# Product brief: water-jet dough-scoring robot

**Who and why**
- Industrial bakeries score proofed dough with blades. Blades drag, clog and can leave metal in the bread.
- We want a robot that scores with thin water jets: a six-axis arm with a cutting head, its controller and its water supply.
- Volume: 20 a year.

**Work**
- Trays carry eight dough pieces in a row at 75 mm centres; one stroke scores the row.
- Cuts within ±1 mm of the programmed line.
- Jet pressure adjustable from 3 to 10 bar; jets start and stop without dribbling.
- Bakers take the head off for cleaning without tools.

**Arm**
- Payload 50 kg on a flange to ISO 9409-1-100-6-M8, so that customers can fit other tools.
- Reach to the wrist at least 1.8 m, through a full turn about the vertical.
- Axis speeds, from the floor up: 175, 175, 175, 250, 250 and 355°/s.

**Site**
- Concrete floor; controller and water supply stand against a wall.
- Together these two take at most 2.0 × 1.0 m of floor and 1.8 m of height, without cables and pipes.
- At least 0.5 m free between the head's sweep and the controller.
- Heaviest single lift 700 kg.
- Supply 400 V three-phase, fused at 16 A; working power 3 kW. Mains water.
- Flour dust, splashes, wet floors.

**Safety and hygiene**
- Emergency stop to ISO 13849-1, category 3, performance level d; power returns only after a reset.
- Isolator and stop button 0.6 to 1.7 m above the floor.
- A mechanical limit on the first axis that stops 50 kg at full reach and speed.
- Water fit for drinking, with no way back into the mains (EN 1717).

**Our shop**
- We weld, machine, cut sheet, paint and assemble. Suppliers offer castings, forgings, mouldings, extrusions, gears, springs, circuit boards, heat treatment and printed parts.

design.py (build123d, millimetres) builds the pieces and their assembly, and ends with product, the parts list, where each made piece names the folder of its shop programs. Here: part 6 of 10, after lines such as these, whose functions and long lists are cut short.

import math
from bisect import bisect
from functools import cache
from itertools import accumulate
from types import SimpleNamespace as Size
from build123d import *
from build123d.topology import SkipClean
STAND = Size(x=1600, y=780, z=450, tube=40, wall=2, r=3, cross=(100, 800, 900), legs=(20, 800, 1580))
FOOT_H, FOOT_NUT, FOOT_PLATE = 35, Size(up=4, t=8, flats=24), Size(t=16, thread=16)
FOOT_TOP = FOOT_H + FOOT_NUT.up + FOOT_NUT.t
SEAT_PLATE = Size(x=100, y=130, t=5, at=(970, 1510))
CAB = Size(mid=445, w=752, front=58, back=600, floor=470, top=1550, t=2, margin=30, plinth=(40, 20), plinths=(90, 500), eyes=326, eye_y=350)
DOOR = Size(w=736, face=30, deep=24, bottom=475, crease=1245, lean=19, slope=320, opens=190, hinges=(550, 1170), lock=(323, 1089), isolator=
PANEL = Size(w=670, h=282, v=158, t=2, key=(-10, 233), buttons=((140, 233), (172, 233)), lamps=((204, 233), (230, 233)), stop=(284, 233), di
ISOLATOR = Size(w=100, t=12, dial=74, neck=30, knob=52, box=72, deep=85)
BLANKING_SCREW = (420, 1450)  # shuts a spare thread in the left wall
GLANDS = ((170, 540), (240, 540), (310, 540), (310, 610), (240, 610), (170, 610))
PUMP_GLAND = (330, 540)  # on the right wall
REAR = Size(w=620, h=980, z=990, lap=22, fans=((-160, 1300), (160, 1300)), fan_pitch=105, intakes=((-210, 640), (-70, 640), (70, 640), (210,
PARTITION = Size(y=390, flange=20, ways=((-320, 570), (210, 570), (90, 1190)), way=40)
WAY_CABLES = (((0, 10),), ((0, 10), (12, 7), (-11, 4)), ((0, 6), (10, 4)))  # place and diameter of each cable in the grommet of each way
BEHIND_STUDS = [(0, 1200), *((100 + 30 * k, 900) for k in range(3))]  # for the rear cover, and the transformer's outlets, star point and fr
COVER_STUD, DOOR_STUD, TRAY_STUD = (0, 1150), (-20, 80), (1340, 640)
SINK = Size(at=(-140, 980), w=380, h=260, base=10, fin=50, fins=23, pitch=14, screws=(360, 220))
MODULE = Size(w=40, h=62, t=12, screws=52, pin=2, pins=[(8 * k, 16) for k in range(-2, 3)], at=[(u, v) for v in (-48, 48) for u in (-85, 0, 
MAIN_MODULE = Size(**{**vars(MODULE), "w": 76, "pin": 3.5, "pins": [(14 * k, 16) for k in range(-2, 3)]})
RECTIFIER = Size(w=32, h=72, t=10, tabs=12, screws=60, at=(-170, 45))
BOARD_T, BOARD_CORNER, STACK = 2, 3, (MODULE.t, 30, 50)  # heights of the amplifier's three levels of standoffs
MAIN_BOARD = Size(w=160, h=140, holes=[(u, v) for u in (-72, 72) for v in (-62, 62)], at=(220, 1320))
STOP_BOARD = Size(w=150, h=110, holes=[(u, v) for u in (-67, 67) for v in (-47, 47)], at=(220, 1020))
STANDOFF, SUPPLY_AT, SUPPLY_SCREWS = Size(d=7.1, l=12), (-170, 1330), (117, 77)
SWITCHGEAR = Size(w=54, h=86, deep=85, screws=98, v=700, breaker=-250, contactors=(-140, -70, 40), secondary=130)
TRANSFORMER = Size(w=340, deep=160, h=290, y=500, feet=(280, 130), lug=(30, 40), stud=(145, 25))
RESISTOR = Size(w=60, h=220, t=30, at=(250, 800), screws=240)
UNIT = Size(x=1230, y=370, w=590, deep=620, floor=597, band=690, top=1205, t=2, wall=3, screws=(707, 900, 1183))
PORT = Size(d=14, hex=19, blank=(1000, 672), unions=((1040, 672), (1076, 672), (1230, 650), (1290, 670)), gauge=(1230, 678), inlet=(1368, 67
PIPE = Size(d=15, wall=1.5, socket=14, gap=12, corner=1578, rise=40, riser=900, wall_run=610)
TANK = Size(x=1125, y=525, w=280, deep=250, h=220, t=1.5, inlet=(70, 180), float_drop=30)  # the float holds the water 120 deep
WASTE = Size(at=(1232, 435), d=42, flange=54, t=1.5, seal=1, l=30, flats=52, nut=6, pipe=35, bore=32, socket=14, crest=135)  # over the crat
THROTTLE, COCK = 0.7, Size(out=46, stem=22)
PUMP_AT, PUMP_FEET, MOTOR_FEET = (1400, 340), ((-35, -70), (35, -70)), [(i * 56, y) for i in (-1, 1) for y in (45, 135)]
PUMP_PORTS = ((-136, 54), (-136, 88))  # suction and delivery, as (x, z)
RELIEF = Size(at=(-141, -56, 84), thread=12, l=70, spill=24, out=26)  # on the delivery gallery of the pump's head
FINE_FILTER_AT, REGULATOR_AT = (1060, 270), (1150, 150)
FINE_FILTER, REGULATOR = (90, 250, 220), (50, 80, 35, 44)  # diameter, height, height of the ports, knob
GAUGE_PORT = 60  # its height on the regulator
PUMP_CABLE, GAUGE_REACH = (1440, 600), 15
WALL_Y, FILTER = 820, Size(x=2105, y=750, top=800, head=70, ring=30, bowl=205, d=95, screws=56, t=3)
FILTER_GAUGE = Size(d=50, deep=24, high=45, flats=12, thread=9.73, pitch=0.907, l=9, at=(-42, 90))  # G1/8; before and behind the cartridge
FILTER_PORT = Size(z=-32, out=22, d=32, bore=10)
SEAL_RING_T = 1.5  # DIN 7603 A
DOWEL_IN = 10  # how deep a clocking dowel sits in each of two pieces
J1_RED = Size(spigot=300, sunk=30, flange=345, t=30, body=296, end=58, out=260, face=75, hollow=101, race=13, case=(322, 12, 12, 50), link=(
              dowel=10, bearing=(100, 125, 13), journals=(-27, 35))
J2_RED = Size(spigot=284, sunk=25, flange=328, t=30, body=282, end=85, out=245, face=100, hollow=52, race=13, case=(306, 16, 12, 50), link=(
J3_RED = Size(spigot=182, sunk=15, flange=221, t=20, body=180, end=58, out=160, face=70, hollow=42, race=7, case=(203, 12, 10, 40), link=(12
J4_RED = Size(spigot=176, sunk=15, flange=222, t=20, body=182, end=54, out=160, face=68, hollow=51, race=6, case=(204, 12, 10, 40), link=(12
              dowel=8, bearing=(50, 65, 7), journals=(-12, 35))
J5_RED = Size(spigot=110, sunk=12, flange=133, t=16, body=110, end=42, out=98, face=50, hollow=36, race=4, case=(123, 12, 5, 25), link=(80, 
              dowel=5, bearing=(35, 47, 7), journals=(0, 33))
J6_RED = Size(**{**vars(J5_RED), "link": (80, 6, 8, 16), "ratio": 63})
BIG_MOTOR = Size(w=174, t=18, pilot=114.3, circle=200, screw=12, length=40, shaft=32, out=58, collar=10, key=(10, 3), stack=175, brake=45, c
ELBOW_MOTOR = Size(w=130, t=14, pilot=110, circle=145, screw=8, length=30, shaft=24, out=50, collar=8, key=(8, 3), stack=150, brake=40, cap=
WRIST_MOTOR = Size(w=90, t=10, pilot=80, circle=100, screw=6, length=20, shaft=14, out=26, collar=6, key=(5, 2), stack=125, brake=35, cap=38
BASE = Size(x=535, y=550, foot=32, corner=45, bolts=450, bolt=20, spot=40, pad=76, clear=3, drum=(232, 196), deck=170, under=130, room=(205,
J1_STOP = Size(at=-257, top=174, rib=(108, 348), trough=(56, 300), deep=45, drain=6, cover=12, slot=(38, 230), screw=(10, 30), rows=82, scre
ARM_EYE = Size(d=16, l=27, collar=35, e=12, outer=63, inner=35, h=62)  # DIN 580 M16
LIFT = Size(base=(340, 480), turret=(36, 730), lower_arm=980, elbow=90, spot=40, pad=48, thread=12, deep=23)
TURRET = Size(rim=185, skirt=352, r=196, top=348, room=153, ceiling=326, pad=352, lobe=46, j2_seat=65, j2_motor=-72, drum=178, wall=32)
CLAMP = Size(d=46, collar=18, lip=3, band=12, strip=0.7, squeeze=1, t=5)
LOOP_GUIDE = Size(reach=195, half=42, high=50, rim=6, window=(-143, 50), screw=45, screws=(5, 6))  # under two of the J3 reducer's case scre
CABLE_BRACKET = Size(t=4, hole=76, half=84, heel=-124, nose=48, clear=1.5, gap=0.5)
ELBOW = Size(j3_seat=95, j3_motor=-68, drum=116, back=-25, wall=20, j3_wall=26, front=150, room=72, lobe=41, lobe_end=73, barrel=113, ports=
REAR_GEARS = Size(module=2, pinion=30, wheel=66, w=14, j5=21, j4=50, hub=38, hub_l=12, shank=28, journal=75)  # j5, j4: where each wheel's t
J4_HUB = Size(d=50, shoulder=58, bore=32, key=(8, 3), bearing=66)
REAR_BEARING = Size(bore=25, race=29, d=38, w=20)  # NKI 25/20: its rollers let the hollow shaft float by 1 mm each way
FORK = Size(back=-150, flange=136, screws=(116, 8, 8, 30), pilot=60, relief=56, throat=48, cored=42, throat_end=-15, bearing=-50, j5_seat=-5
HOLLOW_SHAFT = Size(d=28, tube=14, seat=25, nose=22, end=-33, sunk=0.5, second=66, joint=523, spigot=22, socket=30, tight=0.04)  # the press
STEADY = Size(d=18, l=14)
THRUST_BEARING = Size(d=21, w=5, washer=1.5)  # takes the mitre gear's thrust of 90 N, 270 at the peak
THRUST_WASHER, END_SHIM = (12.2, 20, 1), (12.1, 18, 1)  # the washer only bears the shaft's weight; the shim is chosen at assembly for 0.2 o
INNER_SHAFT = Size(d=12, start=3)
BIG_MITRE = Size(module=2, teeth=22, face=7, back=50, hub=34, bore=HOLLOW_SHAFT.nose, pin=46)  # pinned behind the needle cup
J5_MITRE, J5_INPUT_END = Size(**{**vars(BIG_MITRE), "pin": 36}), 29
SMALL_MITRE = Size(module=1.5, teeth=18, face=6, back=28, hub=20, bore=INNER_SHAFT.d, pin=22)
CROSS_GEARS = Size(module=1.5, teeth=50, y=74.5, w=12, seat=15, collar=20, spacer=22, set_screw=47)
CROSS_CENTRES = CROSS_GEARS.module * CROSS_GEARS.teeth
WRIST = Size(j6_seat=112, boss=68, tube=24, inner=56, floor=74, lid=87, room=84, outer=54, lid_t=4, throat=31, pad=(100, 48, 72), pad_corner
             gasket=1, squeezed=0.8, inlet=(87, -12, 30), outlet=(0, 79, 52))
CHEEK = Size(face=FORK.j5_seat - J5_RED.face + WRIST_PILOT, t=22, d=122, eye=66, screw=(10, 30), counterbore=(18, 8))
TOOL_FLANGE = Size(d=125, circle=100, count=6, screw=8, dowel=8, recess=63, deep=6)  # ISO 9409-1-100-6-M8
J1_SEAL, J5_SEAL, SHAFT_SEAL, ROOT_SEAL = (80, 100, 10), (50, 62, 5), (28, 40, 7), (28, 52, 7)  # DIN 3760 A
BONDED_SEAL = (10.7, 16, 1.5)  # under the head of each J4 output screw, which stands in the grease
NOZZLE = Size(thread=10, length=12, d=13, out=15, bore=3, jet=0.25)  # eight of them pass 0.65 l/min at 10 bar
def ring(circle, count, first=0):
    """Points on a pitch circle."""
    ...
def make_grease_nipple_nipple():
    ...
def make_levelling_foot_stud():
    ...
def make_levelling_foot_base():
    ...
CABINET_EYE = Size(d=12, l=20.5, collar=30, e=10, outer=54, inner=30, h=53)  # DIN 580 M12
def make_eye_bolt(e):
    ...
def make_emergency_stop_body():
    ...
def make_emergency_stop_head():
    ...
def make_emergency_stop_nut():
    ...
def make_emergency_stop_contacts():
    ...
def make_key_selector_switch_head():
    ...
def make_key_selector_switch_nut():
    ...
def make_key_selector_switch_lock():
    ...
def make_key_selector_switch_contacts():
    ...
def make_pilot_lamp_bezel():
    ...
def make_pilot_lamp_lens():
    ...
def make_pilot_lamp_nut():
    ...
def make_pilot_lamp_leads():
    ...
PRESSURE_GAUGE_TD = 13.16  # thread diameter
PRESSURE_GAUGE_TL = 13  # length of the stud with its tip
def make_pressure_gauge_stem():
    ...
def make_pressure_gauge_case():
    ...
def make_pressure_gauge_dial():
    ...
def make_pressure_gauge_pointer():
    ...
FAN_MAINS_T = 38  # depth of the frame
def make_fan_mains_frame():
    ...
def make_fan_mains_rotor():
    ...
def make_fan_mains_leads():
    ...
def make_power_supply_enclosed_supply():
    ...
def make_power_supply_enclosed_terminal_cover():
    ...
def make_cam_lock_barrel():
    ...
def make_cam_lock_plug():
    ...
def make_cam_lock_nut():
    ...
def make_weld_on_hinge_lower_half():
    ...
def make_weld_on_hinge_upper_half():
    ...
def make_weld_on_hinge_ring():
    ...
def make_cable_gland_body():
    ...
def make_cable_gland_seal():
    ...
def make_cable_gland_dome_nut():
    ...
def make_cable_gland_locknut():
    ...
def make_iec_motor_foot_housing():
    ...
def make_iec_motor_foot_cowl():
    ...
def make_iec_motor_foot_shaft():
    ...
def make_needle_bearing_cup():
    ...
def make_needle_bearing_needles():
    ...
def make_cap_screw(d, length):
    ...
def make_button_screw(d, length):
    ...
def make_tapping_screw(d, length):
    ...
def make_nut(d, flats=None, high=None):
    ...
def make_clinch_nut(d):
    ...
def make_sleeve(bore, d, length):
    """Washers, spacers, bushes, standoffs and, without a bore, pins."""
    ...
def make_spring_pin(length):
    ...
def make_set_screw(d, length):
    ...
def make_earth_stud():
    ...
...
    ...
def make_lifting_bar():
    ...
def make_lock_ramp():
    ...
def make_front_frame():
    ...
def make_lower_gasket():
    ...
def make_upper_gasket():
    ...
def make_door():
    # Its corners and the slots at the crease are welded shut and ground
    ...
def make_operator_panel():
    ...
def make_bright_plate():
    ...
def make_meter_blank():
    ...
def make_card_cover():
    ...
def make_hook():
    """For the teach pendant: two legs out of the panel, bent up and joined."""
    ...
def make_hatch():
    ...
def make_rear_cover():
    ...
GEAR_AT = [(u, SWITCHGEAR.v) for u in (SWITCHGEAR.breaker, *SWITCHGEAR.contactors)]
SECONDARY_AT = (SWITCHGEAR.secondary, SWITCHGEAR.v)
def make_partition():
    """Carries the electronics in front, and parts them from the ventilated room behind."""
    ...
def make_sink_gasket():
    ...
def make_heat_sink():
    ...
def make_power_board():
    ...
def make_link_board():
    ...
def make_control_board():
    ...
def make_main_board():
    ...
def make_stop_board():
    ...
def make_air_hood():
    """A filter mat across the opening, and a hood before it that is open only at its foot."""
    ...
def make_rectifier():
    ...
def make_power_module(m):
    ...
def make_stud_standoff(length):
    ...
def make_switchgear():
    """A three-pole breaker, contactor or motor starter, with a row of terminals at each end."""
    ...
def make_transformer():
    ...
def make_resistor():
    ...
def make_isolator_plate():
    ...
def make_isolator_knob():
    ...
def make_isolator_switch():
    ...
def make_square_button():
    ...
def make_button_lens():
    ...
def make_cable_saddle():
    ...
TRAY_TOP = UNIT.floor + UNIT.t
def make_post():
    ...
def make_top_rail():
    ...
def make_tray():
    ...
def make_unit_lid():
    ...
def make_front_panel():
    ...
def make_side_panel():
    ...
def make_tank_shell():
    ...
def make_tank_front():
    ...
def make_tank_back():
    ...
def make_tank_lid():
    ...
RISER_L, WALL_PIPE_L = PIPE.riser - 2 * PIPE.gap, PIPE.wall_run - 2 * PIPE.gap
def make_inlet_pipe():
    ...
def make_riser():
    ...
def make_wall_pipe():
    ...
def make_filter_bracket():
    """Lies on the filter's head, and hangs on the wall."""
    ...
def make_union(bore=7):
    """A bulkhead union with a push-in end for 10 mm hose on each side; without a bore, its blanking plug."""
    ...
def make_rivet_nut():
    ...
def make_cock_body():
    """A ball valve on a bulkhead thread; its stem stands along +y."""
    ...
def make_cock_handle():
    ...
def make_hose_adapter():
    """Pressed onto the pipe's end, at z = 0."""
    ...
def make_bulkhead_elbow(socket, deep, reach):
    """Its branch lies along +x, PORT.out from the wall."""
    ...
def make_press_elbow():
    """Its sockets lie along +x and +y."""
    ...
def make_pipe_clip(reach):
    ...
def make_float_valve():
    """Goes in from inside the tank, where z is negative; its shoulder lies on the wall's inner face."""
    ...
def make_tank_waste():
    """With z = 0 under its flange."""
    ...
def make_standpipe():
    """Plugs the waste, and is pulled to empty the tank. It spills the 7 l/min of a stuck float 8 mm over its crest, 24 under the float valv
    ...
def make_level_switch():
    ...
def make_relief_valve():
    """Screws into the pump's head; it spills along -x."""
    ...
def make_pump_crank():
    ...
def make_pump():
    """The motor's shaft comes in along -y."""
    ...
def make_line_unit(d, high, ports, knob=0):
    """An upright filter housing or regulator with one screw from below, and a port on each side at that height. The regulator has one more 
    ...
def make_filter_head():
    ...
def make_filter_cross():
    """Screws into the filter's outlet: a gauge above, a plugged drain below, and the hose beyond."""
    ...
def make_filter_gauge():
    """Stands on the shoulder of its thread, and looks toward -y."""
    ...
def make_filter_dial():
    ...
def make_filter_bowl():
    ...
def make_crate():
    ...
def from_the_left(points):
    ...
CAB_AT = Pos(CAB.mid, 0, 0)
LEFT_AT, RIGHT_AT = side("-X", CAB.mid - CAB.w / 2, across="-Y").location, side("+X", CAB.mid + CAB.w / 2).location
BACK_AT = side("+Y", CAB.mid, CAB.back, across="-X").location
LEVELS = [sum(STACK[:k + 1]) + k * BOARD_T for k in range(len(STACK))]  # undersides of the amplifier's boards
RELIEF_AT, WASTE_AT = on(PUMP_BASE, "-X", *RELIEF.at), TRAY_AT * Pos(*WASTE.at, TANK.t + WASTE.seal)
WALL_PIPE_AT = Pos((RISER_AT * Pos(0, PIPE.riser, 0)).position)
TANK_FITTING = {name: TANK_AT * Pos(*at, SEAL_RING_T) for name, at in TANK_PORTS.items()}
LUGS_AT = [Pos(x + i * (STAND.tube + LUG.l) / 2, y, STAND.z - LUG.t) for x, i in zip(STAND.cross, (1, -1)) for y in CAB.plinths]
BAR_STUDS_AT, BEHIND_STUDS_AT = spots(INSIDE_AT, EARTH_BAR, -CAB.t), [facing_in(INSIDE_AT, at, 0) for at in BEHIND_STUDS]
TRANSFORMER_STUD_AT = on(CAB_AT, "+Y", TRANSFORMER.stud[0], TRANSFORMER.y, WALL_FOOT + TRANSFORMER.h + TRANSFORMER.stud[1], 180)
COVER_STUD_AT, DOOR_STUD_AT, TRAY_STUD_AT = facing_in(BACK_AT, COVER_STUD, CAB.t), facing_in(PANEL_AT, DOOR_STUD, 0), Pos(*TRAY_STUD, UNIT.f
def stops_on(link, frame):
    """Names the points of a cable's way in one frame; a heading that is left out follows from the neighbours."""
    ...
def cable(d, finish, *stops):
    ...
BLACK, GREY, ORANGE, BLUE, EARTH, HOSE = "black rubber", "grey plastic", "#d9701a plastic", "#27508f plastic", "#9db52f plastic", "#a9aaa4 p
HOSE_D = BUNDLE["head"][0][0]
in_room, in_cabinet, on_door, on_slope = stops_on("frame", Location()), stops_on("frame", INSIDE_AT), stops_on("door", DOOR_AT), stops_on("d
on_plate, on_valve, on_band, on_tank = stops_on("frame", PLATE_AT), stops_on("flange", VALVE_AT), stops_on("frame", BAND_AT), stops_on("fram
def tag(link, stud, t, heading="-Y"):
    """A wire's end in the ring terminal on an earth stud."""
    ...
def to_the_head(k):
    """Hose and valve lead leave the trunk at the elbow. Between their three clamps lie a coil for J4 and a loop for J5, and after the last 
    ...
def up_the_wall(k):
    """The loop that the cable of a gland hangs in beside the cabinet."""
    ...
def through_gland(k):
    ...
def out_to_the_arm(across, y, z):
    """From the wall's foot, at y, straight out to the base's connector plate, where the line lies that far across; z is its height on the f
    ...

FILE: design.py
def station_cables():
    link, control, power = (SINK.base + LEVELS[k] + BOARD_T + 8 for k in (1, 2, 0))
    amp = lambda u, v, w, heading=None: in_cabinet(SINK.at[0] + u, SINK.at[1] + v, w, heading)
    bridge = lambda du, heading: amp(RECTIFIER.at[0] + du, RECTIFIER.at[1], SINK.base + RECTIFIER.t + RECTIFIER.tabs - 2, heading)
    board_at = lambda b, u, v, heading="+Z": in_cabinet(b.at[0] + u, b.at[1] + v, STANDOFF.l + 8, heading)
    gear = lambda k, j, heading: in_cabinet([*GEAR_AT, SECONDARY_AT][k][0], SWITCHGEAR.v + j * (SWITCHGEAR.h / 2 - 10), SWITCHGEAR.deep - 28, heading)
    grommet = lambda k, out, du=0: [in_cabinet(PARTITION.ways[k][0] + du, PARTITION.ways[k][1], out * w, "+Z" if out > 0 else "-Z") for w in (-12, 12)]
    block_top = lambda x, heading: in_room(CAB.mid + x, TRANSFORMER.y, WALL_FOOT + TRANSFORMER.h + 22, heading)
    saddles = lambda dv: [on_door(u + du, v - 22 + dv, -7.5, "+X") for u, v in DOOR.clips for du in (-12, 12)]
    back = lambda stops: [(b, p, h and -h) for b, p, h in stops[::-1]]
    isolator = lambda dv, heading: on_door(DOOR.isolator[0] + dv, DOOR.isolator[1] + ISOLATOR.box / 2, -45, heading)
    supply = lambda k, heading: in_cabinet(SUPPLY_AT[0] + 71, SUPPLY_AT[1] - 41 + 9.5 * k, 20, heading)

    # Outside: mains, the cell's signals, the pendant, and the three cables to the arm's base
    for k, d in ((0, 16), (3, 11), (5, 11)):
        yield cable(d, BLACK, *through_gland(k), *up_the_wall(k), in_room(-580 + 26 * k, WALL_Y - 12, 1500, "+Z"))
    for lane, (k, d, plug) in enumerate(zip((2, 4, 1), ROBOT_PLUG.cables, ROBOT_PLUG.at)):
        y = 680 + 30 * lane
        yield cable(d, BLACK, *through_gland(k), *up_the_wall(k), in_room(-720, y + 40, 1060 + 26 * lane, "-X"), in_room(-880 - 26 * lane, y, 500, "-Z"), in_room(-1250, y, d / 2, "-X"),
                    *out_to_the_arm(plug, y, d / 2), on_plate(plug, 0, PLATE_T + ROBOT_PLUG.deep + 40, "-Z"), on_plate(plug, 0, PLATE_T + ROBOT_PLUG.deep + 2, "-Z"))
    # 400 V: isolator, breaker, transformer. Every lead to the door has a loop at the hinge side, for the door's whole swing.
    yield cable(10, BLACK, back(through_gland(0))[1], in_cabinet(-140, 680, 275, "+Y"), on_door(-300, 900, -50, "+Y"), *saddles(-5.5), on_door(220, 1075, -35), isolator(-15, "-Y"))
    yield cable(10, BLACK, isolator(15, "+Y"), on_door(240, 1095, -35), *back(saddles(5.5)), on_door(-318, 900, -50, "-Y"), in_cabinet(-300, 690, 250, "-Z"), in_cabinet(-265, 770, 140, "-Z"), gear(0, 1, "-Z"))
    yield cable(10, BLACK, gear(0, -1, "+Z"), in_cabinet(-300, 610, 85), *grommet(0, -1), in_cabinet(-270, 700, -95), in_cabinet(-150, 850, -110, "+X"), block_top(-90, "-Z"))
    # 200 V through its breaker and both contactors to the pump, and to the amplifier, its link and its resistor
    yield cable(10, ORANGE, block_top(90, "+Z"), in_cabinet(170, 850, -110), in_cabinet(208, 660, -90), *grommet(1, 1), in_cabinet(190, 660, 135), gear(4, 1, "-Z"))
    yield cable(10, ORANGE, gear(4, -1, "+Z"), in_cabinet(30, 630, 150, "-X"), gear(2, -1, "-Z"))
    yield cable(10, ORANGE, gear(2, 1, "+Z"), in_cabinet(-105, 733, 105, "-X"), gear(1, 1, "-Z"))
    yield cable(7, ORANGE, gear(1, -1, "+Z"), in_cabinet(-50, 690, 135, "+X"), gear(3, -1, "-Z"))
    yield cable(11, BLACK, gear(3, 1, "+Z"), in_cabinet(110, 720, 165), in_cabinet(270, 570, 90), in_room(CAB.mid + CAB.w / 2 - 15, *PUMP_GLAND, "+X"), in_room(CAB.mid + CAB.w / 2 + 45, *PUMP_GLAND, "+X"),
                in_room(1300, 560, 520), in_room(*PUMP_CABLE, UNIT.floor - 10, "+Z"), in_room(*PUMP_CABLE, UNIT.floor + 20, "+Z"), in_room(1490, 520, 730), in_room(1490, 440, 757), in_room(1453, 418, 757, "-X"))
    yield cable(10, ORANGE, gear(1, -1, "+Z"), in_cabinet(-215, 670, 140), in_cabinet(-335, 860, 90, "+Y"), amp(-188, -5, link + 10), bridge(-10, "-Z"))
    yield cable(8, ORANGE, bridge(10, "+Z"), amp(-164, 62, link - 4), amp(-138, 79, link, "+X"))
    yield cable(8, ORANGE, amp(138, -79, link, "+X"), amp(180, -115, link), amp(100, -160, 75, "-X"), amp(-170, -130, 60), amp(-185, -40, power), amp(-138, 0, power, "+X"))
    yield cable(7, ORANGE, amp(62, -46, link, "-Y"), amp(80, -125, link, "-Y"), in_cabinet(190, 760, 110), *grommet(1, -1, 12), in_cabinet(270, 620, -55), in_cabinet(RESISTOR.at[0] + 24, RESISTOR.at[1] - RESISTOR.h / 2, -20, "+Y"))
    # The six motors' leads and encoder leads gather into the three cables.
    for k, (u, v) in enumerate(MODULE.at):
        j, (x, y) = (1 if v > 0 else -1), ring(12, 6)[k]
        way_down = [amp(-205 + x, 120, 70 + y, "-Y")] * (j > 0) + [in_cabinet(-335 + x, 780, 125 + y, "-Y")]
        if k < 2:
            d, gland, way_down = 14, GLANDS[1], [amp(u - 25, -170, power + 40), in_cabinet(-260 + x, 690, 140 + y)]
        else:
            d, gland, way_down = 8 if k == 2 else 6, GLANDS[4], [amp(u - 45, j * (135 + 14 * (k == 4)), power + 15, "-X"), *way_down]
        yield cable(d, ORANGE, amp(u, v + j * 43, power, "+Y" if j > 0 else "-Y"), *way_down, in_room(CAB.mid - CAB.w / 2 + 25, gland[0] + x, gland[1] + y, "-X"))
        yield cable(4, GREY, amp(u - 34, 1.2 * v, control, "+Z"), amp(u - 70, 1.2 * v - 10, control + 30 + 5 * (k % 3), "-X"), in_cabinet(-320 + x, 860, 170 + y, "-Y"), in_cabinet(-305 + x, 600, 100 + y, "-Y"),
                    in_room(CAB.mid - CAB.w / 2 + 25, GLANDS[2][0] + x / 2, GLANDS[2][1] + y / 2, "-X"))
        yield cable(4, GREY, amp(u, v - j * 30, power - 4, "+Z"), amp(u + 14, v - j * 30, power + 10, "+X"), amp(155, 4 * k - 10, power + 10, "+X"), amp(190, 4 * k - 10, 85, "+Z"), amp(130, 1.2 * v - 20, control + 22, "-X"), amp(u, 1.2 * v - 20, control, "-Z"))
    # 90 V for the brakes, through both contactors' auxiliary contacts and the control board's relay, into both power cables
    aside = lambda stop, i=1: (stop[0], stop[1] + Vector(17 * i, 0, 0), stop[2])
    yield cable(4, BLUE, block_top(45, "+Z"), in_cabinet(150, 830, -110), in_cabinet(194, 660, -90), *grommet(1, 1, -11), in_cabinet(100, 590, 100, "-X"), in_cabinet(-15, 620, 105), aside(gear(2, -1, "-Z")))
    yield cable(4, BLUE, aside(gear(2, 1, "+Z")), in_cabinet(-88, 745, 100, "-X"), aside(gear(1, 1, "-Z")))
    yield cable(4, BLUE, aside(gear(1, -1, "+Z")), in_cabinet(-118, 760, 150, "+Y"), amp(44, -60, control + 50, "+Y"), amp(44, -8, control + 4, "-Z"))
    yield cable(4, BLUE, amp(44, 0, control + 4, "+Z"), amp(-40, -40, control + 65), in_cabinet(-300, 780, 175, "-Y"), in_cabinet(-300, 600, 150, "-Y"), through_gland(1)[0])
    yield cable(4, BLUE, amp(44, 5, control + 4, "+Z"), amp(-40, -32, control + 72), in_cabinet(-292, 800, 182, "-Y"), in_cabinet(-296, 670, 160, "-Y"), through_gland(4)[0])
    # The feedback loop: from the stop board through both contactors' mirror contacts, and back
    for k, u in ((1, 54), (2, 57)):
        yield cable(4, BLUE, board_at(STOP_BOARD, u, -4), in_cabinet(190, 840 - 8 * k, 135, "-X"), in_cabinet(GEAR_AT[k][0] + 30, 820 - 12 * k, 105, "-X"),
                    in_cabinet(GEAR_AT[k][0] - 17, 755, 79, "-Y"), aside(gear(k, 1, "-Z"), -1))
    yield cable(4, BLUE, aside(gear(2, -1, "+Z"), -1), in_cabinet(-122, 640, 85, "-X"), aside(gear(1, -1, "-Z"), -1))
    # The fence's two contacts and the tray sensor
    for k, (b, u, v) in enumerate(((STOP_BOARD, -44, 26), (STOP_BOARD, -44, -34), (MAIN_BOARD, -68, -35))):
        yield cable(4, GREY, board_at(b, u, v), in_cabinet(110 + 5 * k, 900, 150, "-Y"), in_cabinet(0, 800 + 5 * k, 190, "-X"), in_cabinet(-260, 630 + 5 * k, 125), through_gland(3)[0])
    # The pendant's stop button, enabling switch and supply, its CAN pair and its reset key; the transformer's thermostat
    for k, (b, u, v) in enumerate(((STOP_BOARD, -47, 14), (STOP_BOARD, -47, -22), (STOP_BOARD, -50, -4), (MAIN_BOARD, 66, 42), (STOP_BOARD, -37, -4))):
        yield cable(4, GREY, board_at(b, u, v), in_cabinet(130 + 5 * k, 900, 170, "-Y"), in_cabinet(0, 790 + 5 * k, 215, "-X"), in_cabinet(-260, 630 + 5 * k, 225), through_gland(5)[0])
    yield cable(4, BLUE, block_top(15, "+Z"), in_cabinet(95, 1100, -90, "+Y"), *grommet(2, 1, 10), in_cabinet(125, 1110, 70), board_at(STOP_BOARD, -63, -4, "-Z"))
    # 230 V for supply and fans; 24 V and signals
    yield cable(6, BLACK, block_top(0, "+Z"), in_cabinet(80, 1100, -90, "+Y"), *grommet(2, 1), in_cabinet(0, 1270, 40), supply(0, "-X"))
    for u, v in REAR.fans:
        yield cable(4, BLACK, block_top(u / 8, "+Z"), in_cabinet(u, v - 200, -160, "+Y"), in_room(CAB.mid + u, CAB.back - FAN_MAINS_T + 1, v - 72, "+Z"))
    for k, (u, v, w) in enumerate(((MAIN_BOARD.at[0] - 55, MAIN_BOARD.at[1] + 54, 20), (STOP_BOARD.at[0] - 51, STOP_BOARD.at[1] + 42, 20), (SINK.at[0] - 134, SINK.at[1] + 8, control))):
        yield cable(5, BLUE, supply(4 + k, "+X"), in_cabinet(-50, SUPPLY_AT[1] - 10 * k, 65), in_cabinet(u - 15, v + 15, w + 45), in_cabinet(u, v, w, "-Z"))
    yield cable(5, GREY, board_at(MAIN_BOARD, 66, 44), in_cabinet(200, 1230, 130), amp(150, 20, control + 35), amp(132, 2, control, "-Z"))
    yield cable(5, GREY, board_at(STOP_BOARD, 42, -42), in_cabinet(200, 1120, 80), board_at(MAIN_BOARD, -68, -38, "-Z"))
    yield cable(4, BLUE, amp(89, -8, control, "+Z"), amp(170, -60, control), amp(120, -84, control - 22, "-X"), amp(25, -80, control - 22, "-X"), amp(-4, -74, link, "-Z"))
    for k, v in ((1, 30), (2, -32)):
        yield cable(4, BLUE, board_at(STOP_BOARD, 55, v), in_cabinet(150, 800 + 6 * k, 90, "-X"), in_cabinet(GEAR_AT[k][0] + 40, 775, 40), in_cabinet(GEAR_AT[k][0] + 18, SWITCHGEAR.v + SWITCHGEAR.h / 2, 25, "-Y"))
    yield cable(4, BLUE, board_at(MAIN_BOARD, 66, -43), in_cabinet(320, 1000, 60, "-Y"), in_cabinet(110, 785, 50), in_cabinet(GEAR_AT[3][0] + 18, SWITCHGEAR.v + SWITCHGEAR.h / 2, 25, "-Y"))
    yield cable(4, GREY, board_at(MAIN_BOARD, 66, -41), in_cabinet(335, 1000, 70, "-Y"), in_cabinet(200, 525, 140, "-X"), in_cabinet(-250, 525, 110, "-X"), in_room(CAB.mid - CAB.w / 2 + 25, *GLANDS[2], "-X"))
    # The stop board's safe 24 V to the starter's coil and to the head's valve; the level switch, by two cores of the pump's cable
    yield cable(4, BLUE, board_at(STOP_BOARD, 40, -42), in_cabinet(160, 820, 100, "-X"), in_cabinet(GEAR_AT[3][0], 790, 45), in_cabinet(GEAR_AT[3][0] - 18, SWITCHGEAR.v + SWITCHGEAR.h / 2, 25, "-Y"))
    yield cable(4, GREY, board_at(STOP_BOARD, 45, -42), in_cabinet(325, 860, 75, "-Y"), in_cabinet(200, 531, 146, "-X"), in_cabinet(-250, 531, 116, "-X"), through_gland(2)[0])
    yield cable(4, BLUE, in_cabinet(GEAR_AT[3][0] + 18, SWITCHGEAR.v - SWITCHGEAR.h / 2, 25, "-Y"), in_cabinet(170, 610, 85, "+X"), in_room(CAB.mid + CAB.w / 2 - 15, *PUMP_GLAND, "+X"))
    yield cable(4, BLUE, stops_on("frame", TANK_FITTING["level"])(0, 0, 16, "+Z"), in_room(1130, 345, 735, "+X"), in_room(1400, 330, 820, "+X"), in_room(1495, 385, 775), in_room(1453, 412, 757, "-X"))
    panel = [(PANEL.stop, -45, (STOP_BOARD, -57, 26)), (PANEL.stop, -45, (STOP_BOARD, -57, -34)), (PANEL.key, -43, (MAIN_BOARD, -68, -32)),
             *((PANEL.key, -43, (STOP_BOARD, -62, v)) for v in (14, -22)),
             *((at, -32, (MAIN_BOARD, -68, -27)) for at in PANEL.buttons), *((at, -39, (MAIN_BOARD, 66, -37)) for at in PANEL.lamps),
             (PANEL.buttons[0], -32, (STOP_BOARD, -31, 26)), (PANEL.key, -43, (STOP_BOARD, -31, -34))]
    for k, ((u, v), w, (b, x, y)) in enumerate(panel):
        yield cable(4, BLUE, on_slope(u + 5 * (k < 2) * (2 * k - 1), v, w, "-Z"), on_slope(u - 40, v - 10 - 5 * k, -75, "-X"), on_door(-290, 1300 - 5 * k, -75, (-1, -0.6, 0)), in_cabinet(-320, 1110 - 5 * k, 235, "-Z"),
                    in_cabinet(-250, 1200 - 5 * k, 170, "+X"), in_cabinet(b.at[0] + x - 50, b.at[1] + y, 90), board_at(b, x, y, "-Z"))
    # Earth, a stud for each wire: mains, door, both power cables of the arm, the pump's cable, rear cover, transformer, and the water unit's tray
    mains, door, lower_axes, upper_axes, pump = (tag("frame", at, CAB.t, "+Y") for at in BAR_STUDS_AT)
    cover, *to_transformer = (tag("frame", at, CAB.t, "+Y") for at in BEHIND_STUDS_AT)
    yield cable(4, EARTH, mains, in_cabinet(-270, 575, 50), in_cabinet(-305, 560, 170), through_gland(0)[0])
    yield cable(4, EARTH, door, in_cabinet(-235, 590, 70), in_cabinet(-190, 610, 215), in_cabinet(-90, 860, 275, "+Y"), on_door(-250, 1130, -70, "+Y"), on_slope(DOOR_STUD[0] - 30, 0, -35), tag("door", DOOR_STUD_AT, CAB.t))
    yield cable(4, EARTH, lower_axes, in_cabinet(-215, 580, 45), in_cabinet(-290, 560, 135), through_gland(1)[0])
    yield cable(4, EARTH, upper_axes, in_cabinet(-185, 585, 45), in_cabinet(-280, 605, 140), through_gland(4)[0])
    yield cable(4, EARTH, pump, in_cabinet(-110, 580, 30), in_cabinet(100, 535, 70, "+X"), in_room(CAB.mid + CAB.w / 2 - 15, *PUMP_GLAND, "+X"))
    yield cable(4, EARTH, cover, in_cabinet(0, 1135, -45), in_cabinet(0, 1010, -130, "-Z"), tag("frame", COVER_STUD_AT, CAB.t))
    for start, (u, v), end in zip(to_transformer, BEHIND_STUDS[1:], (block_top(-15, "-Z"), block_top(70, "-Z"), tag("frame", TRANSFORMER_STUD_AT, CAB.t))):
        yield cable(4, EARTH, start, in_cabinet(u - 5, v - 48, -32, "-Z"), end)
    yield cable(4, EARTH, tag("frame", TRAY_STUD_AT, UNIT.t, "+Y"), in_room(1420, 640, 630), in_room(1500, 545, 735), in_room(1495, 450, 765), in_room(1453, 424, 757, "-X"))


def hoses():
    outside = lambda k: [on_band(*PORT.unions[k], 8, "+Z")]
    inside = lambda at: on_band(*at, -8, "+Z")
    port = lambda name, heading, z=8: stops_on("frame", TANK_FITTING[name])(0, 0, z, heading)
    regulator = lambda x, y, z, heading: in_room(REGULATOR_AT[0] + x, REGULATOR_AT[1] + y, TRAY_TOP + z, heading)
    tee = lambda j: [on_plate(HOSE_WAY[0], HOSE_WAY[1] + j * TEE_APART / 2, PLATE_T + z, "-Z") for z in (90, 20)]
    unit = lambda at, size, i, heading: in_room(at[0] + i * (size[0] / 2 + 4), at[1], TRAY_TOP + size[2], heading)
    pump = lambda k, heading: in_room(PUMP_AT[0] + PUMP_PORTS[k][0], PUMP_AT[1] - 106, TRAY_TOP + PUMP_PORTS[k][1], heading)
    filter_port = lambda x, heading: in_room(FILTER.x + x, FILTER.y, FILTER.top + FILTER_PORT.z, heading)
    wall_end = WALL_PIPE_AT.position + (PIPE.gap + WALL_PIPE_L + 8, 0, 0)
    along_the_floor = lambda k: [in_room(480, 400 + 15 * k, 160 + 40 * k), in_room(70, 220 + 15 * k, 140 - 60 * k), in_room(-400, 500 + 15 * k, 6), in_room(-1250, 775 + 15 * k, 6, "-X"),
                                 *out_to_the_arm(HOSE_WAY[0] - 7.5 + 15 * k, 775 + 15 * k, 6)]
    ways = [
        # Mains water, from the room's stopcock: filter, wall pipe, float valve
        [in_room(FILTER.x - 190, WALL_Y, FILTER.top + FILTER_PORT.z, "-Y"), filter_port(-FILTER.d / 2 - 10, "+X")],
        [filter_port(FILTER_GAUGE.at[1] + 28, "+X"), in_room(2290, 755, 835, "+Z"), in_room(2260, 730, 1180, "+Z"), in_room(*wall_end, "-X")],
        [on_band(*PORT.inlet, -8, "-Z"), in_room(1330, 160, 790), in_room(1200, 310, 800), on_tank(*TANK.inlet, 8, "-Z")],
        # Tank, pump, fine filter, regulator, gauge
        [port("suction", "+Z"), in_room(1120, 340, 620, "+X"), in_room(1195, 255, 625, "-Y"), in_room(1232, 185, 645, "+X"), pump(0, "+Y")],
        [pump(1, "-Y"), in_room(1235, 185, 740), in_room(1165, 262, 815), unit(FINE_FILTER_AT, FINE_FILTER, 1, "-X")],
        [unit(FINE_FILTER_AT, FINE_FILTER, -1, "-X"), in_room(965, 225, 780), in_room(1030, 155, 650), unit(REGULATOR_AT, REGULATOR, -1, "+X")],
        [unit(REGULATOR_AT, REGULATOR, 1, "+X"), inside(PORT.unions[2])],
        [regulator(REGULATOR[0] / 2 + 4, 0, GAUGE_PORT, "+X"), inside(PORT.gauge)],
        # Back to the tank: what the regulator spills, and the return through its throttle; relief valve and drain
        [regulator(0, REGULATOR[0] / 2 + 4, REGULATOR[2], "+Y"), in_room(1145, 290, 705), port("bypass", "-Z")],
        [on_band(*PORT.unions[3], -8, "-Z"), in_room(1250, 150, 860), in_room(1115, 320, 860), port("return", "-Z")],
        [stops_on("frame", RELIEF_AT)(12 - RELIEF.out, 0, RELIEF.spill, "-X"), in_room(1180, 208, 690, "-X"), in_room(1085, 185, 690), inside(PORT.unions[0])],
        [port("drain", "+Z", COCK.out - 12), in_room(1120, 290, 660), in_room(1100, 180, 680), inside(PORT.unions[1])],
        [*outside(0), in_room(1040, -15, 625), in_room(1032, -25, 500), in_room(1004, -15, 392), in_room(955, 45, 333), in_room(850, 200, 290), in_room(650, 500, 6), in_room(600, 760, 6, "+Y")],
        [*outside(1), in_room(1074, -20, 615), in_room(1053, -25, 474), in_room(1020, -12, 378), in_room(962, 55, 320), in_room(865, 215, 275), in_room(665, 510, 6), in_room(615, 760, 6, "+Y")],
        # To the head, and the return line that keeps the water moving up to the arm's base
        [*outside(2), in_room(1246, -30, 620), in_room(1226, -40, 522), in_room(1184, -50, 387), in_room(1112, -45, 299), in_room(1014, 0, 252), in_room(880, 160, 270), *along_the_floor(0), *tee(1)],
        [on_plate(*HOSE_WAY, PLATE_T - 8, "-Z"), on_plate(*HOSE_WAY, -30, "-Z"), *to_the_head(0), on_valve(-52, -2, 78, (1, 0.2, -0.15)), on_valve(0, 0, 34, "-Z")],
        [*outside(3), in_room(1302, -30, 640), in_room(1280, -35, 550), in_room(1216, -45, 430), in_room(1160, -55, 293), in_room(1068, -45, 207), in_room(974, 0, 179), in_room(870, 130, 222), *along_the_floor(1), *tee(-1)],
    ]
    return [cable(HOSE_D, BLUE if k < 2 else HOSE, *stops) for k, stops in enumerate(ways)]


if __name__ == "__main__":
    long_rail = make_long_rail()
    cross_rail = make_cross_rail()
    end_rail = make_end_rail()
    leg = make_leg()
    foot_plate = make_foot_plate()
    seat_plate = make_seat_plate()
    cabinet_lug = make_cabinet_lug()
    foot_nut = make_nut(FOOT_PLATE.thread, FOOT_NUT.flats, FOOT_NUT.t)
    levelling_stud = make_levelling_foot_stud()
    levelling_base = make_levelling_foot_base()
    cabinet_floor = make_cabinet_floor()
    plinth = make_plinth()
    wrapper = make_wrapper()
    clinch_nut_m5 = make_clinch_nut(5)
    clinch_nut_m4 = make_clinch_nut(4)
    partition = make_partition()
    clinch_standoff = make_sleeve(4, STANDOFF.d, STANDOFF.l)
    earth_stud = make_earth_stud()
    earth_tag = make_earth_tag()
    earth_nut = make_nut(6)
    front_frame = make_front_frame()
    lock_ramp = make_lock_ramp()
    hinge_pin = make_weld_on_hinge_lower_half()
    roof = make_roof()
    lifting_bar = make_lifting_bar()
    eye_bolt = make_eye_bolt(CABINET_EYE)
    left_grommet = make_grommet(PARTITION.way, CAB.t, WAY_CABLES[0])
    right_grommet = make_grommet(PARTITION.way, CAB.t, WAY_CABLES[1])
    top_grommet = make_grommet(PARTITION.way, CAB.t, WAY_CABLES[2])
    grommet = make_grommet(PARTITION.way, CAB.t)
    transformer = make_transformer()
    transformer_screw = make_cap_screw(8, 12)
    braking_resistor = make_resistor()
    gear_screw = make_button_screw(4, 8)
    heat_sink = make_heat_sink()
    sink_gasket = make_sink_gasket()
    main_power_module = make_power_module(MAIN_MODULE)
    power_module = make_power_module(MODULE)
    module_screw = make_button_screw(4, 10)
    rectifier = make_rectifier()
    rectifier_screw = make_button_screw(4, 16)
    short_standoff = make_stud_standoff(STACK[0])
    power_board = make_power_board()
    middle_standoff = make_stud_standoff(STACK[1])
    link_board = make_link_board()
    long_standoff = make_stud_standoff(STACK[2])
    control_board = make_control_board()
    heat_sink_screw = make_cap_screw(5, 16)
    main_board = make_main_board()
    stop_board = make_stop_board()
    power_supply = make_power_supply_enclosed_supply()
    power_supply_cover = make_power_supply_enclosed_terminal_cover()
    supply_screw = make_button_screw(3, 4)
    circuit_breaker = make_switchgear()
    contactor = make_switchgear()
    pump_starter = make_switchgear()
    secondary_breaker = make_switchgear()
    gland = make_cable_gland_body()
    gland_seal = make_cable_gland_seal()
    gland_dome = make_cable_gland_dome_nut()
    gland_nut = make_cable_gland_locknut()
    rear_cover = make_rear_cover()
    fan = make_fan_mains_frame()
    fan_rotor = make_fan_mains_rotor()
    fan_leads = make_fan_mains_leads()
    fan_screw = make_tapping_screw(4.8, 13)
    air_hood = make_air_hood()
    hood_screw = make_button_screw(5, 10)
    cap_screw = make_button_screw(5, 10)
    lower_gasket = make_lower_gasket()
    upper_gasket = make_upper_gasket()
    hinge_ring = make_weld_on_hinge_ring()
    door = make_door()
    hinge_top = make_weld_on_hinge_upper_half()
    operator_panel = make_operator_panel()
    pendant_hook = make_hook()
    bright_plate = make_bright_plate()
    meter_blank = make_meter_blank()
    panel_screw = make_button_screw(4, 10)
    card_cover = make_card_cover()
    card_cover_screw = make_tapping_screw(3.9, 13)
    mode_switch = make_key_selector_switch_head()
    mode_switch_lock = make_key_selector_switch_lock()
    mode_switch_nut = make_key_selector_switch_nut()
    mode_switch_contacts = make_key_selector_switch_contacts()
    push_button = make_square_button()
    reset_lens = make_button_lens()
    start_lens = make_button_lens()
    push_button_nut = make_nut(16, 19, 3)
    lamp = make_pilot_lamp_bezel()
    lamp_leads = make_pilot_lamp_leads()
    fault_lens = make_pilot_lamp_lens()
    power_lens = make_pilot_lamp_lens()
    lamp_nut = make_pilot_lamp_nut()
    stop_disc = make_sleeve(22.3, PANEL.disc, PANEL.disc_t)
    stop_button_body = make_emergency_stop_body()
    stop_button_head = make_emergency_stop_head()
    stop_button_nut = make_emergency_stop_nut()
    stop_button_contacts = make_emergency_stop_contacts()
    isolator_plate = make_isolator_plate()
    isolator_knob = make_isolator_knob()
    isolator_switch = make_isolator_switch()
    lock_barrel = make_cam_lock_barrel()
    lock_nut = make_cam_lock_nut()
    cable_saddle = make_cable_saddle()
    saddle_screw = make_button_screw(6, 12)
    lock_plug = make_cam_lock_plug()
    hatch = make_hatch()
    hatch_screw = make_button_screw(4, 8)
    cabinet_screw = make_cap_screw(8, 20)
    tray = make_tray()
    post = make_post()
    top_rail = make_top_rail()
    rivet_nut = make_rivet_nut()
    tank_shell = make_tank_shell()
    tank_front = make_tank_front()
    tank_back = make_tank_back()
    unit_lid = make_unit_lid()

    union = make_union()
    tank_seal = make_sleeve(14.2, 18, SEAL_RING_T)
    throttle_union = make_union(THROTTLE)
    level_switch = make_level_switch()
    drain_cock = make_cock_body()
    drain_cock_handle = make_cock_handle()
    blanking_plug = make_union(0)
    gauge_elbow = make_bulkhead_elbow(PRESSURE_GAUGE_TD, PRESSURE_GAUGE_TL, GAUGE_REACH)
    inlet_elbow = make_bulkhead_elbow(PIPE.d, PIPE.socket, PIPE.gap + PIPE.socket)
    float_valve = make_float_valve()
    bulkhead_nut = make_nut(PORT.d, PORT.hex, 5)
    waste_seal = make_sleeve(WASTE.d + 0.2, WASTE.flange, WASTE.seal)
    tank_waste = make_tank_waste()
    waste_nut = make_nut(WASTE.d, WASTE.flats, WASTE.nut)
    standpipe = make_standpipe()
    tank_lid = make_tank_lid()
    pump_motor = make_iec_motor_foot_housing()
    pump_motor_cowl = make_iec_motor_foot_cowl()
    pump_motor_shaft = make_iec_motor_foot_shaft()
    motor_nut = make_nut(6)
    motor_bolt = make_cap_screw(6, 20)
    pump = make_pump()
    pump_crank = make_pump_crank()
    relief_valve = make_relief_valve()
    pump_screw = make_cap_screw(6, 16)
    fine_filter = make_line_unit(*FINE_FILTER)
    regulator = make_line_unit(*REGULATOR)
    line_unit_screw = make_cap_screw(8, 12)
    end_panel = make_front_panel()
    side_panel = make_side_panel()
    unit_screw = make_button_screw(6, 16)
    gauge_stem = make_pressure_gauge_stem()
    gauge_case = make_pressure_gauge_case()
    gauge_dial = make_pressure_gauge_dial()
    gauge_pointer = make_pressure_gauge_pointer()
    inlet_pipe = make_inlet_pipe()
    pipe_elbow = make_press_elbow()
    riser = make_riser()
    wall_pipe = make_wall_pipe()
    pipe_clip = make_pipe_clip(WALL_Y - WALL_PIPE_AT.position.Y)
    hose_adapter = make_hose_adapter()
    filter_head = make_filter_head()
    filter_bowl = make_filter_bowl()
    filter_cross = make_filter_cross()
    filter_gauge = make_filter_gauge()
    filter_dial = make_filter_dial()
    filter_bracket = make_filter_bracket()
    filter_screw = make_button_screw(6, 16)
    crate = make_crate()
    floor_plate = make_floor_plate()
    floor_cover = make_floor_cover()
    turret = make_turret()
    cable_tube_seal = make_lip_seal(*J1_SEAL)
    j1_reducer_case = make_reducer_case(J1_RED)
    j1_reducer_carrier = make_reducer_carrier(J1_RED)
    j1_reducer_input = make_j1_input()
    j1_main_bearing = make_main_bearing(J1_RED)
    j1_reducer_seal = make_reducer_seal(J1_RED)
    j1_input_bearing = make_input_bearing(J1_RED)
    j1_case_ring = make_case_ring(J1_RED)
    j1_face_ring = make_face_ring(J1_RED)
    j1_wheel = make_j1_wheel()
    j1_wheel_screw = make_cap_screw(8, 25)
    j1_case_screw = make_cap_screw(12, 50)
    large_case_dowel = make_diamond_dowel(J1_RED.dowel, J1_RED.t + DOWEL_IN)
    large_output_dowel = make_diamond_dowel(J1_RED.dowel, 2 * DOWEL_IN)
    stop_slider = make_stop_slider()
    crush_tube = make_crush_tube()
    stop_cover = make_stop_cover()
    stop_cover_screw = make_sunk_screw(*J1_STOP.screw)
    arm_eye = make_eye_bolt(ARM_EYE)
    lifting_plug = make_plug(LIFT.thread, 12, 17, 3)
    base_dowel = make_dowel(BASE.dowel, 4 * DOWEL_IN)
    base = make_base()
    cable_tube = make_cable_tube()
    j1_output_screw = make_cap_screw(16, 60)
    base_bolt = make_cap_screw(20, 55)
    connector_plate = make_connector_plate()
    hose_tee = make_hose_tee()
    connector_plate_screw = make_cap_screw(6, 12)
    signal_connector = make_robot_connector(ROBOT_PLUG.cables[0])
    upper_axes_connector = make_robot_connector(ROBOT_PLUG.cables[1])
    robot_connector = make_robot_connector(ROBOT_PLUG.cables[2])
    battery_box = make_battery_box()
    connector_screw = make_cap_screw(4, 8)
    main_motor_ring = make_o_ring(round(BIG_MOTOR.pilot))
    main_motor_stator = make_motor_stator(BIG_MOTOR)
    main_motor_rotor = make_motor_rotor(BIG_MOTOR)
    main_motor_bearing = make_motor_bearing(BIG_MOTOR)
    main_motor_brake = make_motor_brake(BIG_MOTOR)
    main_motor_encoder = make_motor_encoder(BIG_MOTOR)
    j1_pinion = make_pinion(J1_PINION)
    large_end_washer = make_sleeve(10.5, 44, 4)
    large_pinion_screw = make_cap_screw(10, 25)
    cable_bracket = make_cable_bracket()
    main_motor_screw = make_cap_screw(12, 40)
    turret_clamp = make_bundle_clamp(CABLE_BRACKET.hole, CABLE_BRACKET.t)
    wide_band = make_band(CABLE_BRACKET.hole)
    bundle_clamp = make_bundle_clamp(CLAMP.d, CLAMP.t, ("J1", "J2"))
    clamp_band = make_band(CLAMP.d)
    j2_reducer_case = make_reducer_case(J2_RED)
    j2_reducer_carrier = make_reducer_carrier(J2_RED)
    j2_reducer_input = make_input_gear(J2_RED, BIG_MOTOR, TURRET.j2_seat - TURRET.j2_motor)
    j2_main_bearing = make_main_bearing(J2_RED)
    j2_reducer_seal = make_reducer_seal(J2_RED)
    j2_case_ring = make_case_ring(J2_RED)
    j2_face_ring = make_face_ring(J2_RED)
    j2_case_screw = make_cap_screw(12, 50)
    grease_nipple = make_grease_nipple_nipple()
    grease_plug = make_plug(6, 6, 10, 3)
    lower_arm = make_lower_arm()
    port_bush = make_port_bush()
    j2_output_screw = make_cap_screw(16, 60)
    hollow_shaft = make_hollow_shaft()
    steady_bearing = make_sleeve(INNER_SHAFT.d + 0.05, STEADY.d, STEADY.l)
    rear_hollow_shaft = make_rear_hollow_shaft()
    needle_bearing_cup = make_needle_bearing_cup()
    needle_bearing_needles = make_needle_bearing_needles()
    front_shaft_bearing_inner_ring = make_bearing_ring(6205, False)
    front_shaft_bearing_outer_ring = make_bearing_ring(6205, True)
    large_mitre_gear = make_mitre_gear(BIG_MITRE)
    mitre_gear_stud = make_headed_pin((BIG_MITRE.hub - HOLLOW_SHAFT.tube) // 2)
    inner_shaft = make_inner_shaft()
    small_mitre_gear = make_mitre_gear(SMALL_MITRE)
    small_mitre_pin = make_spring_pin(20)
    thrust_bearing_shaft_washer = make_sleeve(INNER_SHAFT.d, THRUST_BEARING.d, THRUST_BEARING.w - THRUST_BEARING.washer)
    thrust_bearing_housing_washer = make_sleeve(INNER_SHAFT.d + 0.2, THRUST_BEARING.d, THRUST_BEARING.washer)
    thrust_washer = make_sleeve(*THRUST_WASHER)
    end_shim = make_sleeve(*END_SHIM)
    wrist_fork = make_wrist_fork()
    bearing_sleeve = make_bearing_sleeve()
    shaft_seal = make_lip_seal(*SHAFT_SEAL)
    forearm = make_forearm()
    root_seal = make_lip_seal(*ROOT_SEAL)
    fork_screw = make_cap_screw(8, 30)
    fork_ring = make_o_ring(FORK.pilot)
    fork_dowel = make_dowel(FORK.dowel, 2 * DOWEL_IN)
    j4_reducer_case = make_reducer_case(J4_RED)
    j4_reducer_carrier = make_reducer_carrier(J4_RED)
    j4_reducer_input = make_j4_input()
    j4_main_bearing = make_main_bearing(J4_RED)
    j4_reducer_seal = make_reducer_seal(J4_RED)
    j4_input_bearing = make_input_bearing(J4_RED)
    j4_case_ring = make_case_ring(J4_RED)
    j4_face_ring = make_face_ring(J4_RED)
    j4_output_screw = make_cap_screw(*J4_RED.link[2:])
    bonded_seal = make_sleeve(*BONDED_SEAL)
    middle_case_dowel = make_diamond_dowel(J4_RED.dowel, J4_RED.t + DOWEL_IN)
    middle_output_dowel = make_diamond_dowel(J4_RED.dowel, 2 * DOWEL_IN)
    rear_shaft_bearing_inner_ring = make_sleeve(REAR_BEARING.bore, REAR_BEARING.race, REAR_BEARING.w)
    rear_shaft_bearing_outer_ring = make_sleeve(REAR_BEARING.race + 0.1, REAR_BEARING.d, REAR_BEARING.w)
    j4_wheel = make_j4_wheel()
    wheel_spacer = make_sleeve(25.1, 28, J4_HUB.bearing - REAR_GEARS.j5 - REAR_GEARS.w - REAR_GEARS.hub_l)
    j5_wheel = make_j5_wheel()
    wheel_stud = make_headed_pin((REAR_GEARS.hub - HOLLOW_SHAFT.tube) // 2)
    coupling = make_coupling()
    coupling_pin = make_spring_pin(24)
    elbow_casing = make_elbow_casing()
    j4_case_screw = make_cap_screw(*J4_RED.case[2:])
    wrist_motor_ring = make_o_ring(WRIST_MOTOR.pilot)
    wrist_motor_stator = make_motor_stator(WRIST_MOTOR)
    wrist_motor_rotor = make_motor_rotor(WRIST_MOTOR)
    wrist_motor_bearing = make_motor_bearing(WRIST_MOTOR)
    wrist_motor_brake = make_motor_brake(WRIST_MOTOR)
    wrist_motor_encoder = make_motor_encoder(WRIST_MOTOR)
    j4_pinion = make_pinion(J4_PINION)
    pinion_bearing_inner_ring = make_bearing_ring(6805, False)
    pinion_bearing_outer_ring = make_bearing_ring(6805, True)
    small_end_washer = make_sleeve(5.3, 18, 2)
    small_pinion_screw = make_cap_screw(5, 12)
    wrist_motor_screw = make_cap_screw(6, 20)
    j5_pinion = make_pinion(J5_PINION)
    j3_reducer_case = make_reducer_case(J3_RED)
    j3_reducer_carrier = make_reducer_carrier(J3_RED)
    j3_reducer_input = make_input_gear(J3_RED, ELBOW_MOTOR, ELBOW.j3_seat - ELBOW.j3_motor)
    j3_main_bearing = make_main_bearing(J3_RED)
    j3_reducer_seal = make_reducer_seal(J3_RED)
    j3_case_ring = make_case_ring(J3_RED)
    j3_face_ring = make_face_ring(J3_RED)
    j3_case_screw = make_cap_screw(10, 40)
    elbow_motor_stator = make_motor_stator(ELBOW_MOTOR)
    elbow_motor_rotor = make_motor_rotor(ELBOW_MOTOR)
    elbow_motor_bearing = make_motor_bearing(ELBOW_MOTOR)
    elbow_motor_brake = make_motor_brake(ELBOW_MOTOR)
    elbow_motor_encoder = make_motor_encoder(ELBOW_MOTOR)
    elbow_motor_screw = make_cap_screw(8, 30)
    elbow_motor_ring = make_o_ring(ELBOW_MOTOR.pilot)
    elbow_bracket = make_elbow_bracket()
    elbow_bracket_screw = make_cap_screw(8, 20)
    loop_guide = make_loop_guide()
    guide_screw = make_cap_screw(J3_RED.case[2], LOOP_GUIDE.screw)
    j5_reducer_case = make_reducer_case(J5_RED)
    j5_reducer_carrier = make_reducer_carrier(J5_RED)
    j5_reducer_input = make_wrist_input(J5_RED, J5_MITRE, -FORK.j5_seat)
    j5_main_bearing = make_main_bearing(J5_RED)
    j5_reducer_seal = make_reducer_seal(J5_RED)
    j5_input_bearing = make_input_bearing(J5_RED)
    j5_case_ring = make_case_ring(J5_RED)
    j5_face_ring = make_face_ring(J5_RED)
    input_mitre_gear = make_mitre_gear(J5_MITRE)
    large_mitre_pin = make_spring_pin(30)
    j5_case_screw = make_cap_screw(5, 25)
    small_case_dowel = make_diamond_dowel(J5_RED.dowel, J5_RED.t + DOWEL_IN)
    small_output_dowel = make_diamond_dowel(J5_RED.dowel, 2 * DOWEL_IN)
    wrist_housing = make_wrist_housing()
    wrist_seal = make_lip_seal(*J5_SEAL)
    wrist_bearing_inner_ring = make_bearing_ring(6810, False)
    wrist_bearing_outer_ring = make_bearing_ring(6810, True)
    cheek_dowel = make_dowel(WRIST.dowel, 20)
    wrist_cheek = make_wrist_cheek()
    j5_output_screw = make_cap_screw(8, 30)
    cheek_screw = make_cap_screw(*CHEEK.screw)
    cross_shaft = make_cross_shaft()
    cross_shaft_bearing_inner_ring = make_bearing_ring(6202, False)
    cross_shaft_bearing_outer_ring = make_bearing_ring(6202, True)
    bearing_spacer = make_sleeve(15.2, 20, CROSS_GEARS.spacer)
    outer_spacer = make_sleeve(30, OUTER_SPACER, CROSS_GEARS.spacer)
    fork_set_screw = make_set_screw(6, 16)
    wrist_set_screw = make_set_screw(6, 6)
    j6_reducer_case = make_reducer_case(J6_RED)
    j6_reducer_carrier = make_reducer_carrier(J6_RED)
    j6_reducer_input = make_wrist_input(J6_RED, SMALL_MITRE, WRIST.j6_seat - CROSS_CENTRES)
    j6_main_bearing = make_main_bearing(J6_RED)
    j6_reducer_seal = make_reducer_seal(J6_RED)
    j6_input_bearing = make_input_bearing(J6_RED)
    j6_case_ring = make_case_ring(J6_RED)
    j6_face_ring = make_face_ring(J6_RED)
    j6_case_screw = make_cap_screw(5, 25)
    wrist_gasket = make_wrist_gasket()
    wrist_lid = make_wrist_lid()
    wrist_lid_screw = make_cap_screw(4, 12)
    tool_flange = make_tool_flange()
    j6_output_screw = make_cap_screw(8, 16)
    hose_eye = make_hose_eye()
    j3_output_screw = make_cap_screw(12, 45)
    shoulder_cap = make_hub_cap(0)
    elbow_cap = make_hub_cap(1)
    tool_dowel = make_dowel(TOOL_FLANGE.dowel, 16)
    head_adapter = make_head_adapter()
    adapter_screw = make_cap_screw(8, 20)
    manifold = make_manifold()
    manifold_boss = make_manifold_boss()
    manifold_cap = make_manifold_cap()
    head_stem = make_head_stem()
    nozzle_seal = make_sleeve(10.2, 14, SEAL_RING_T)
    nozzle = make_nozzle()
    head_valve = make_head_valve()
    bleed_valve = make_bleed_valve()
    manifold_plug = make_plug(NOZZLE.thread, 10, 14, 4)
    lock_pin = make_lock_pin()

    assembly = Compound(children=[
        Pos(STAND.x / 2, STAND.tube / 2, RAIL_Z) * long_rail,  # Long rail-1
        *[at * cross_rail for at in [Pos(x, STAND.y / 2, RAIL_Z) * Rot(0, 0, 90) for x in STAND.cross]],  # Cross rail
        Pos(STAND.x / 2, STAND.y - STAND.tube / 2, RAIL_Z) * Rot(0, 0, 180) * long_rail,  # Long rail-2
        *[at * end_rail for at in [Pos(STAND.x / 2, STAND.y / 2, RAIL_Z) * Rot(0, 0, a) * Pos(0, (STAND.tube - STAND.x) / 2) for a in (-90, 90)]],  # End rail
        *[at * leg for at in [Pos(x, y, STAND.z - STAND.tube - LEG_L / 2) * Rot(0, 90, 0) for x, y in LEGS]],  # Leg
        *[at * foot_plate for at in spots(Location(), LEGS, FOOT_TOP)],  # Foot plate
        *[at * seat_plate for at in [Pos(x, STAND.y / 2 + j * (CROSS_L - SEAT_PLATE.y) / 2, STAND.z - SEAT_PLATE.t) for x in SEAT_PLATE.at for j in (-1, 1)]],  # Seat plate
        *[at * cabinet_lug for at in LUGS_AT],  # Cabinet lug
        *[at * foot_nut for at in spots(Location(), LEGS, FOOT_H + FOOT_NUT.up)],  # Foot nut
        *[at * levelling_stud for at in spots(Location(), LEGS, FOOT_H)],  # Levelling stud
        *[at * levelling_base for at in spots(Location(), LEGS, FOOT_H)],  # Levelling base
        CAB_AT * Pos(0, FLOOR_Y, CAB.floor) * cabinet_floor,  # Cabinet floor-1
        *[at * plinth for at in [CAB_AT * Pos(0, y, STAND.z) for y in CAB.plinths]],  # Plinth
        CAB_AT * wrapper,  # Wrapper-1
        *[at * clinch_nut_m5 for at in spots(BACK_AT, REAR_SCREWS, -CAB.t, True)],  # Clinch nut M5
        *[at * clinch_nut_m4 for at in spots(LEFT_AT, from_the_left([*HATCH_SCREWS, BLANKING_SCREW]), -CAB.t, True)],  # Clinch nut M4
        CAB_AT * partition,  # Partition-1
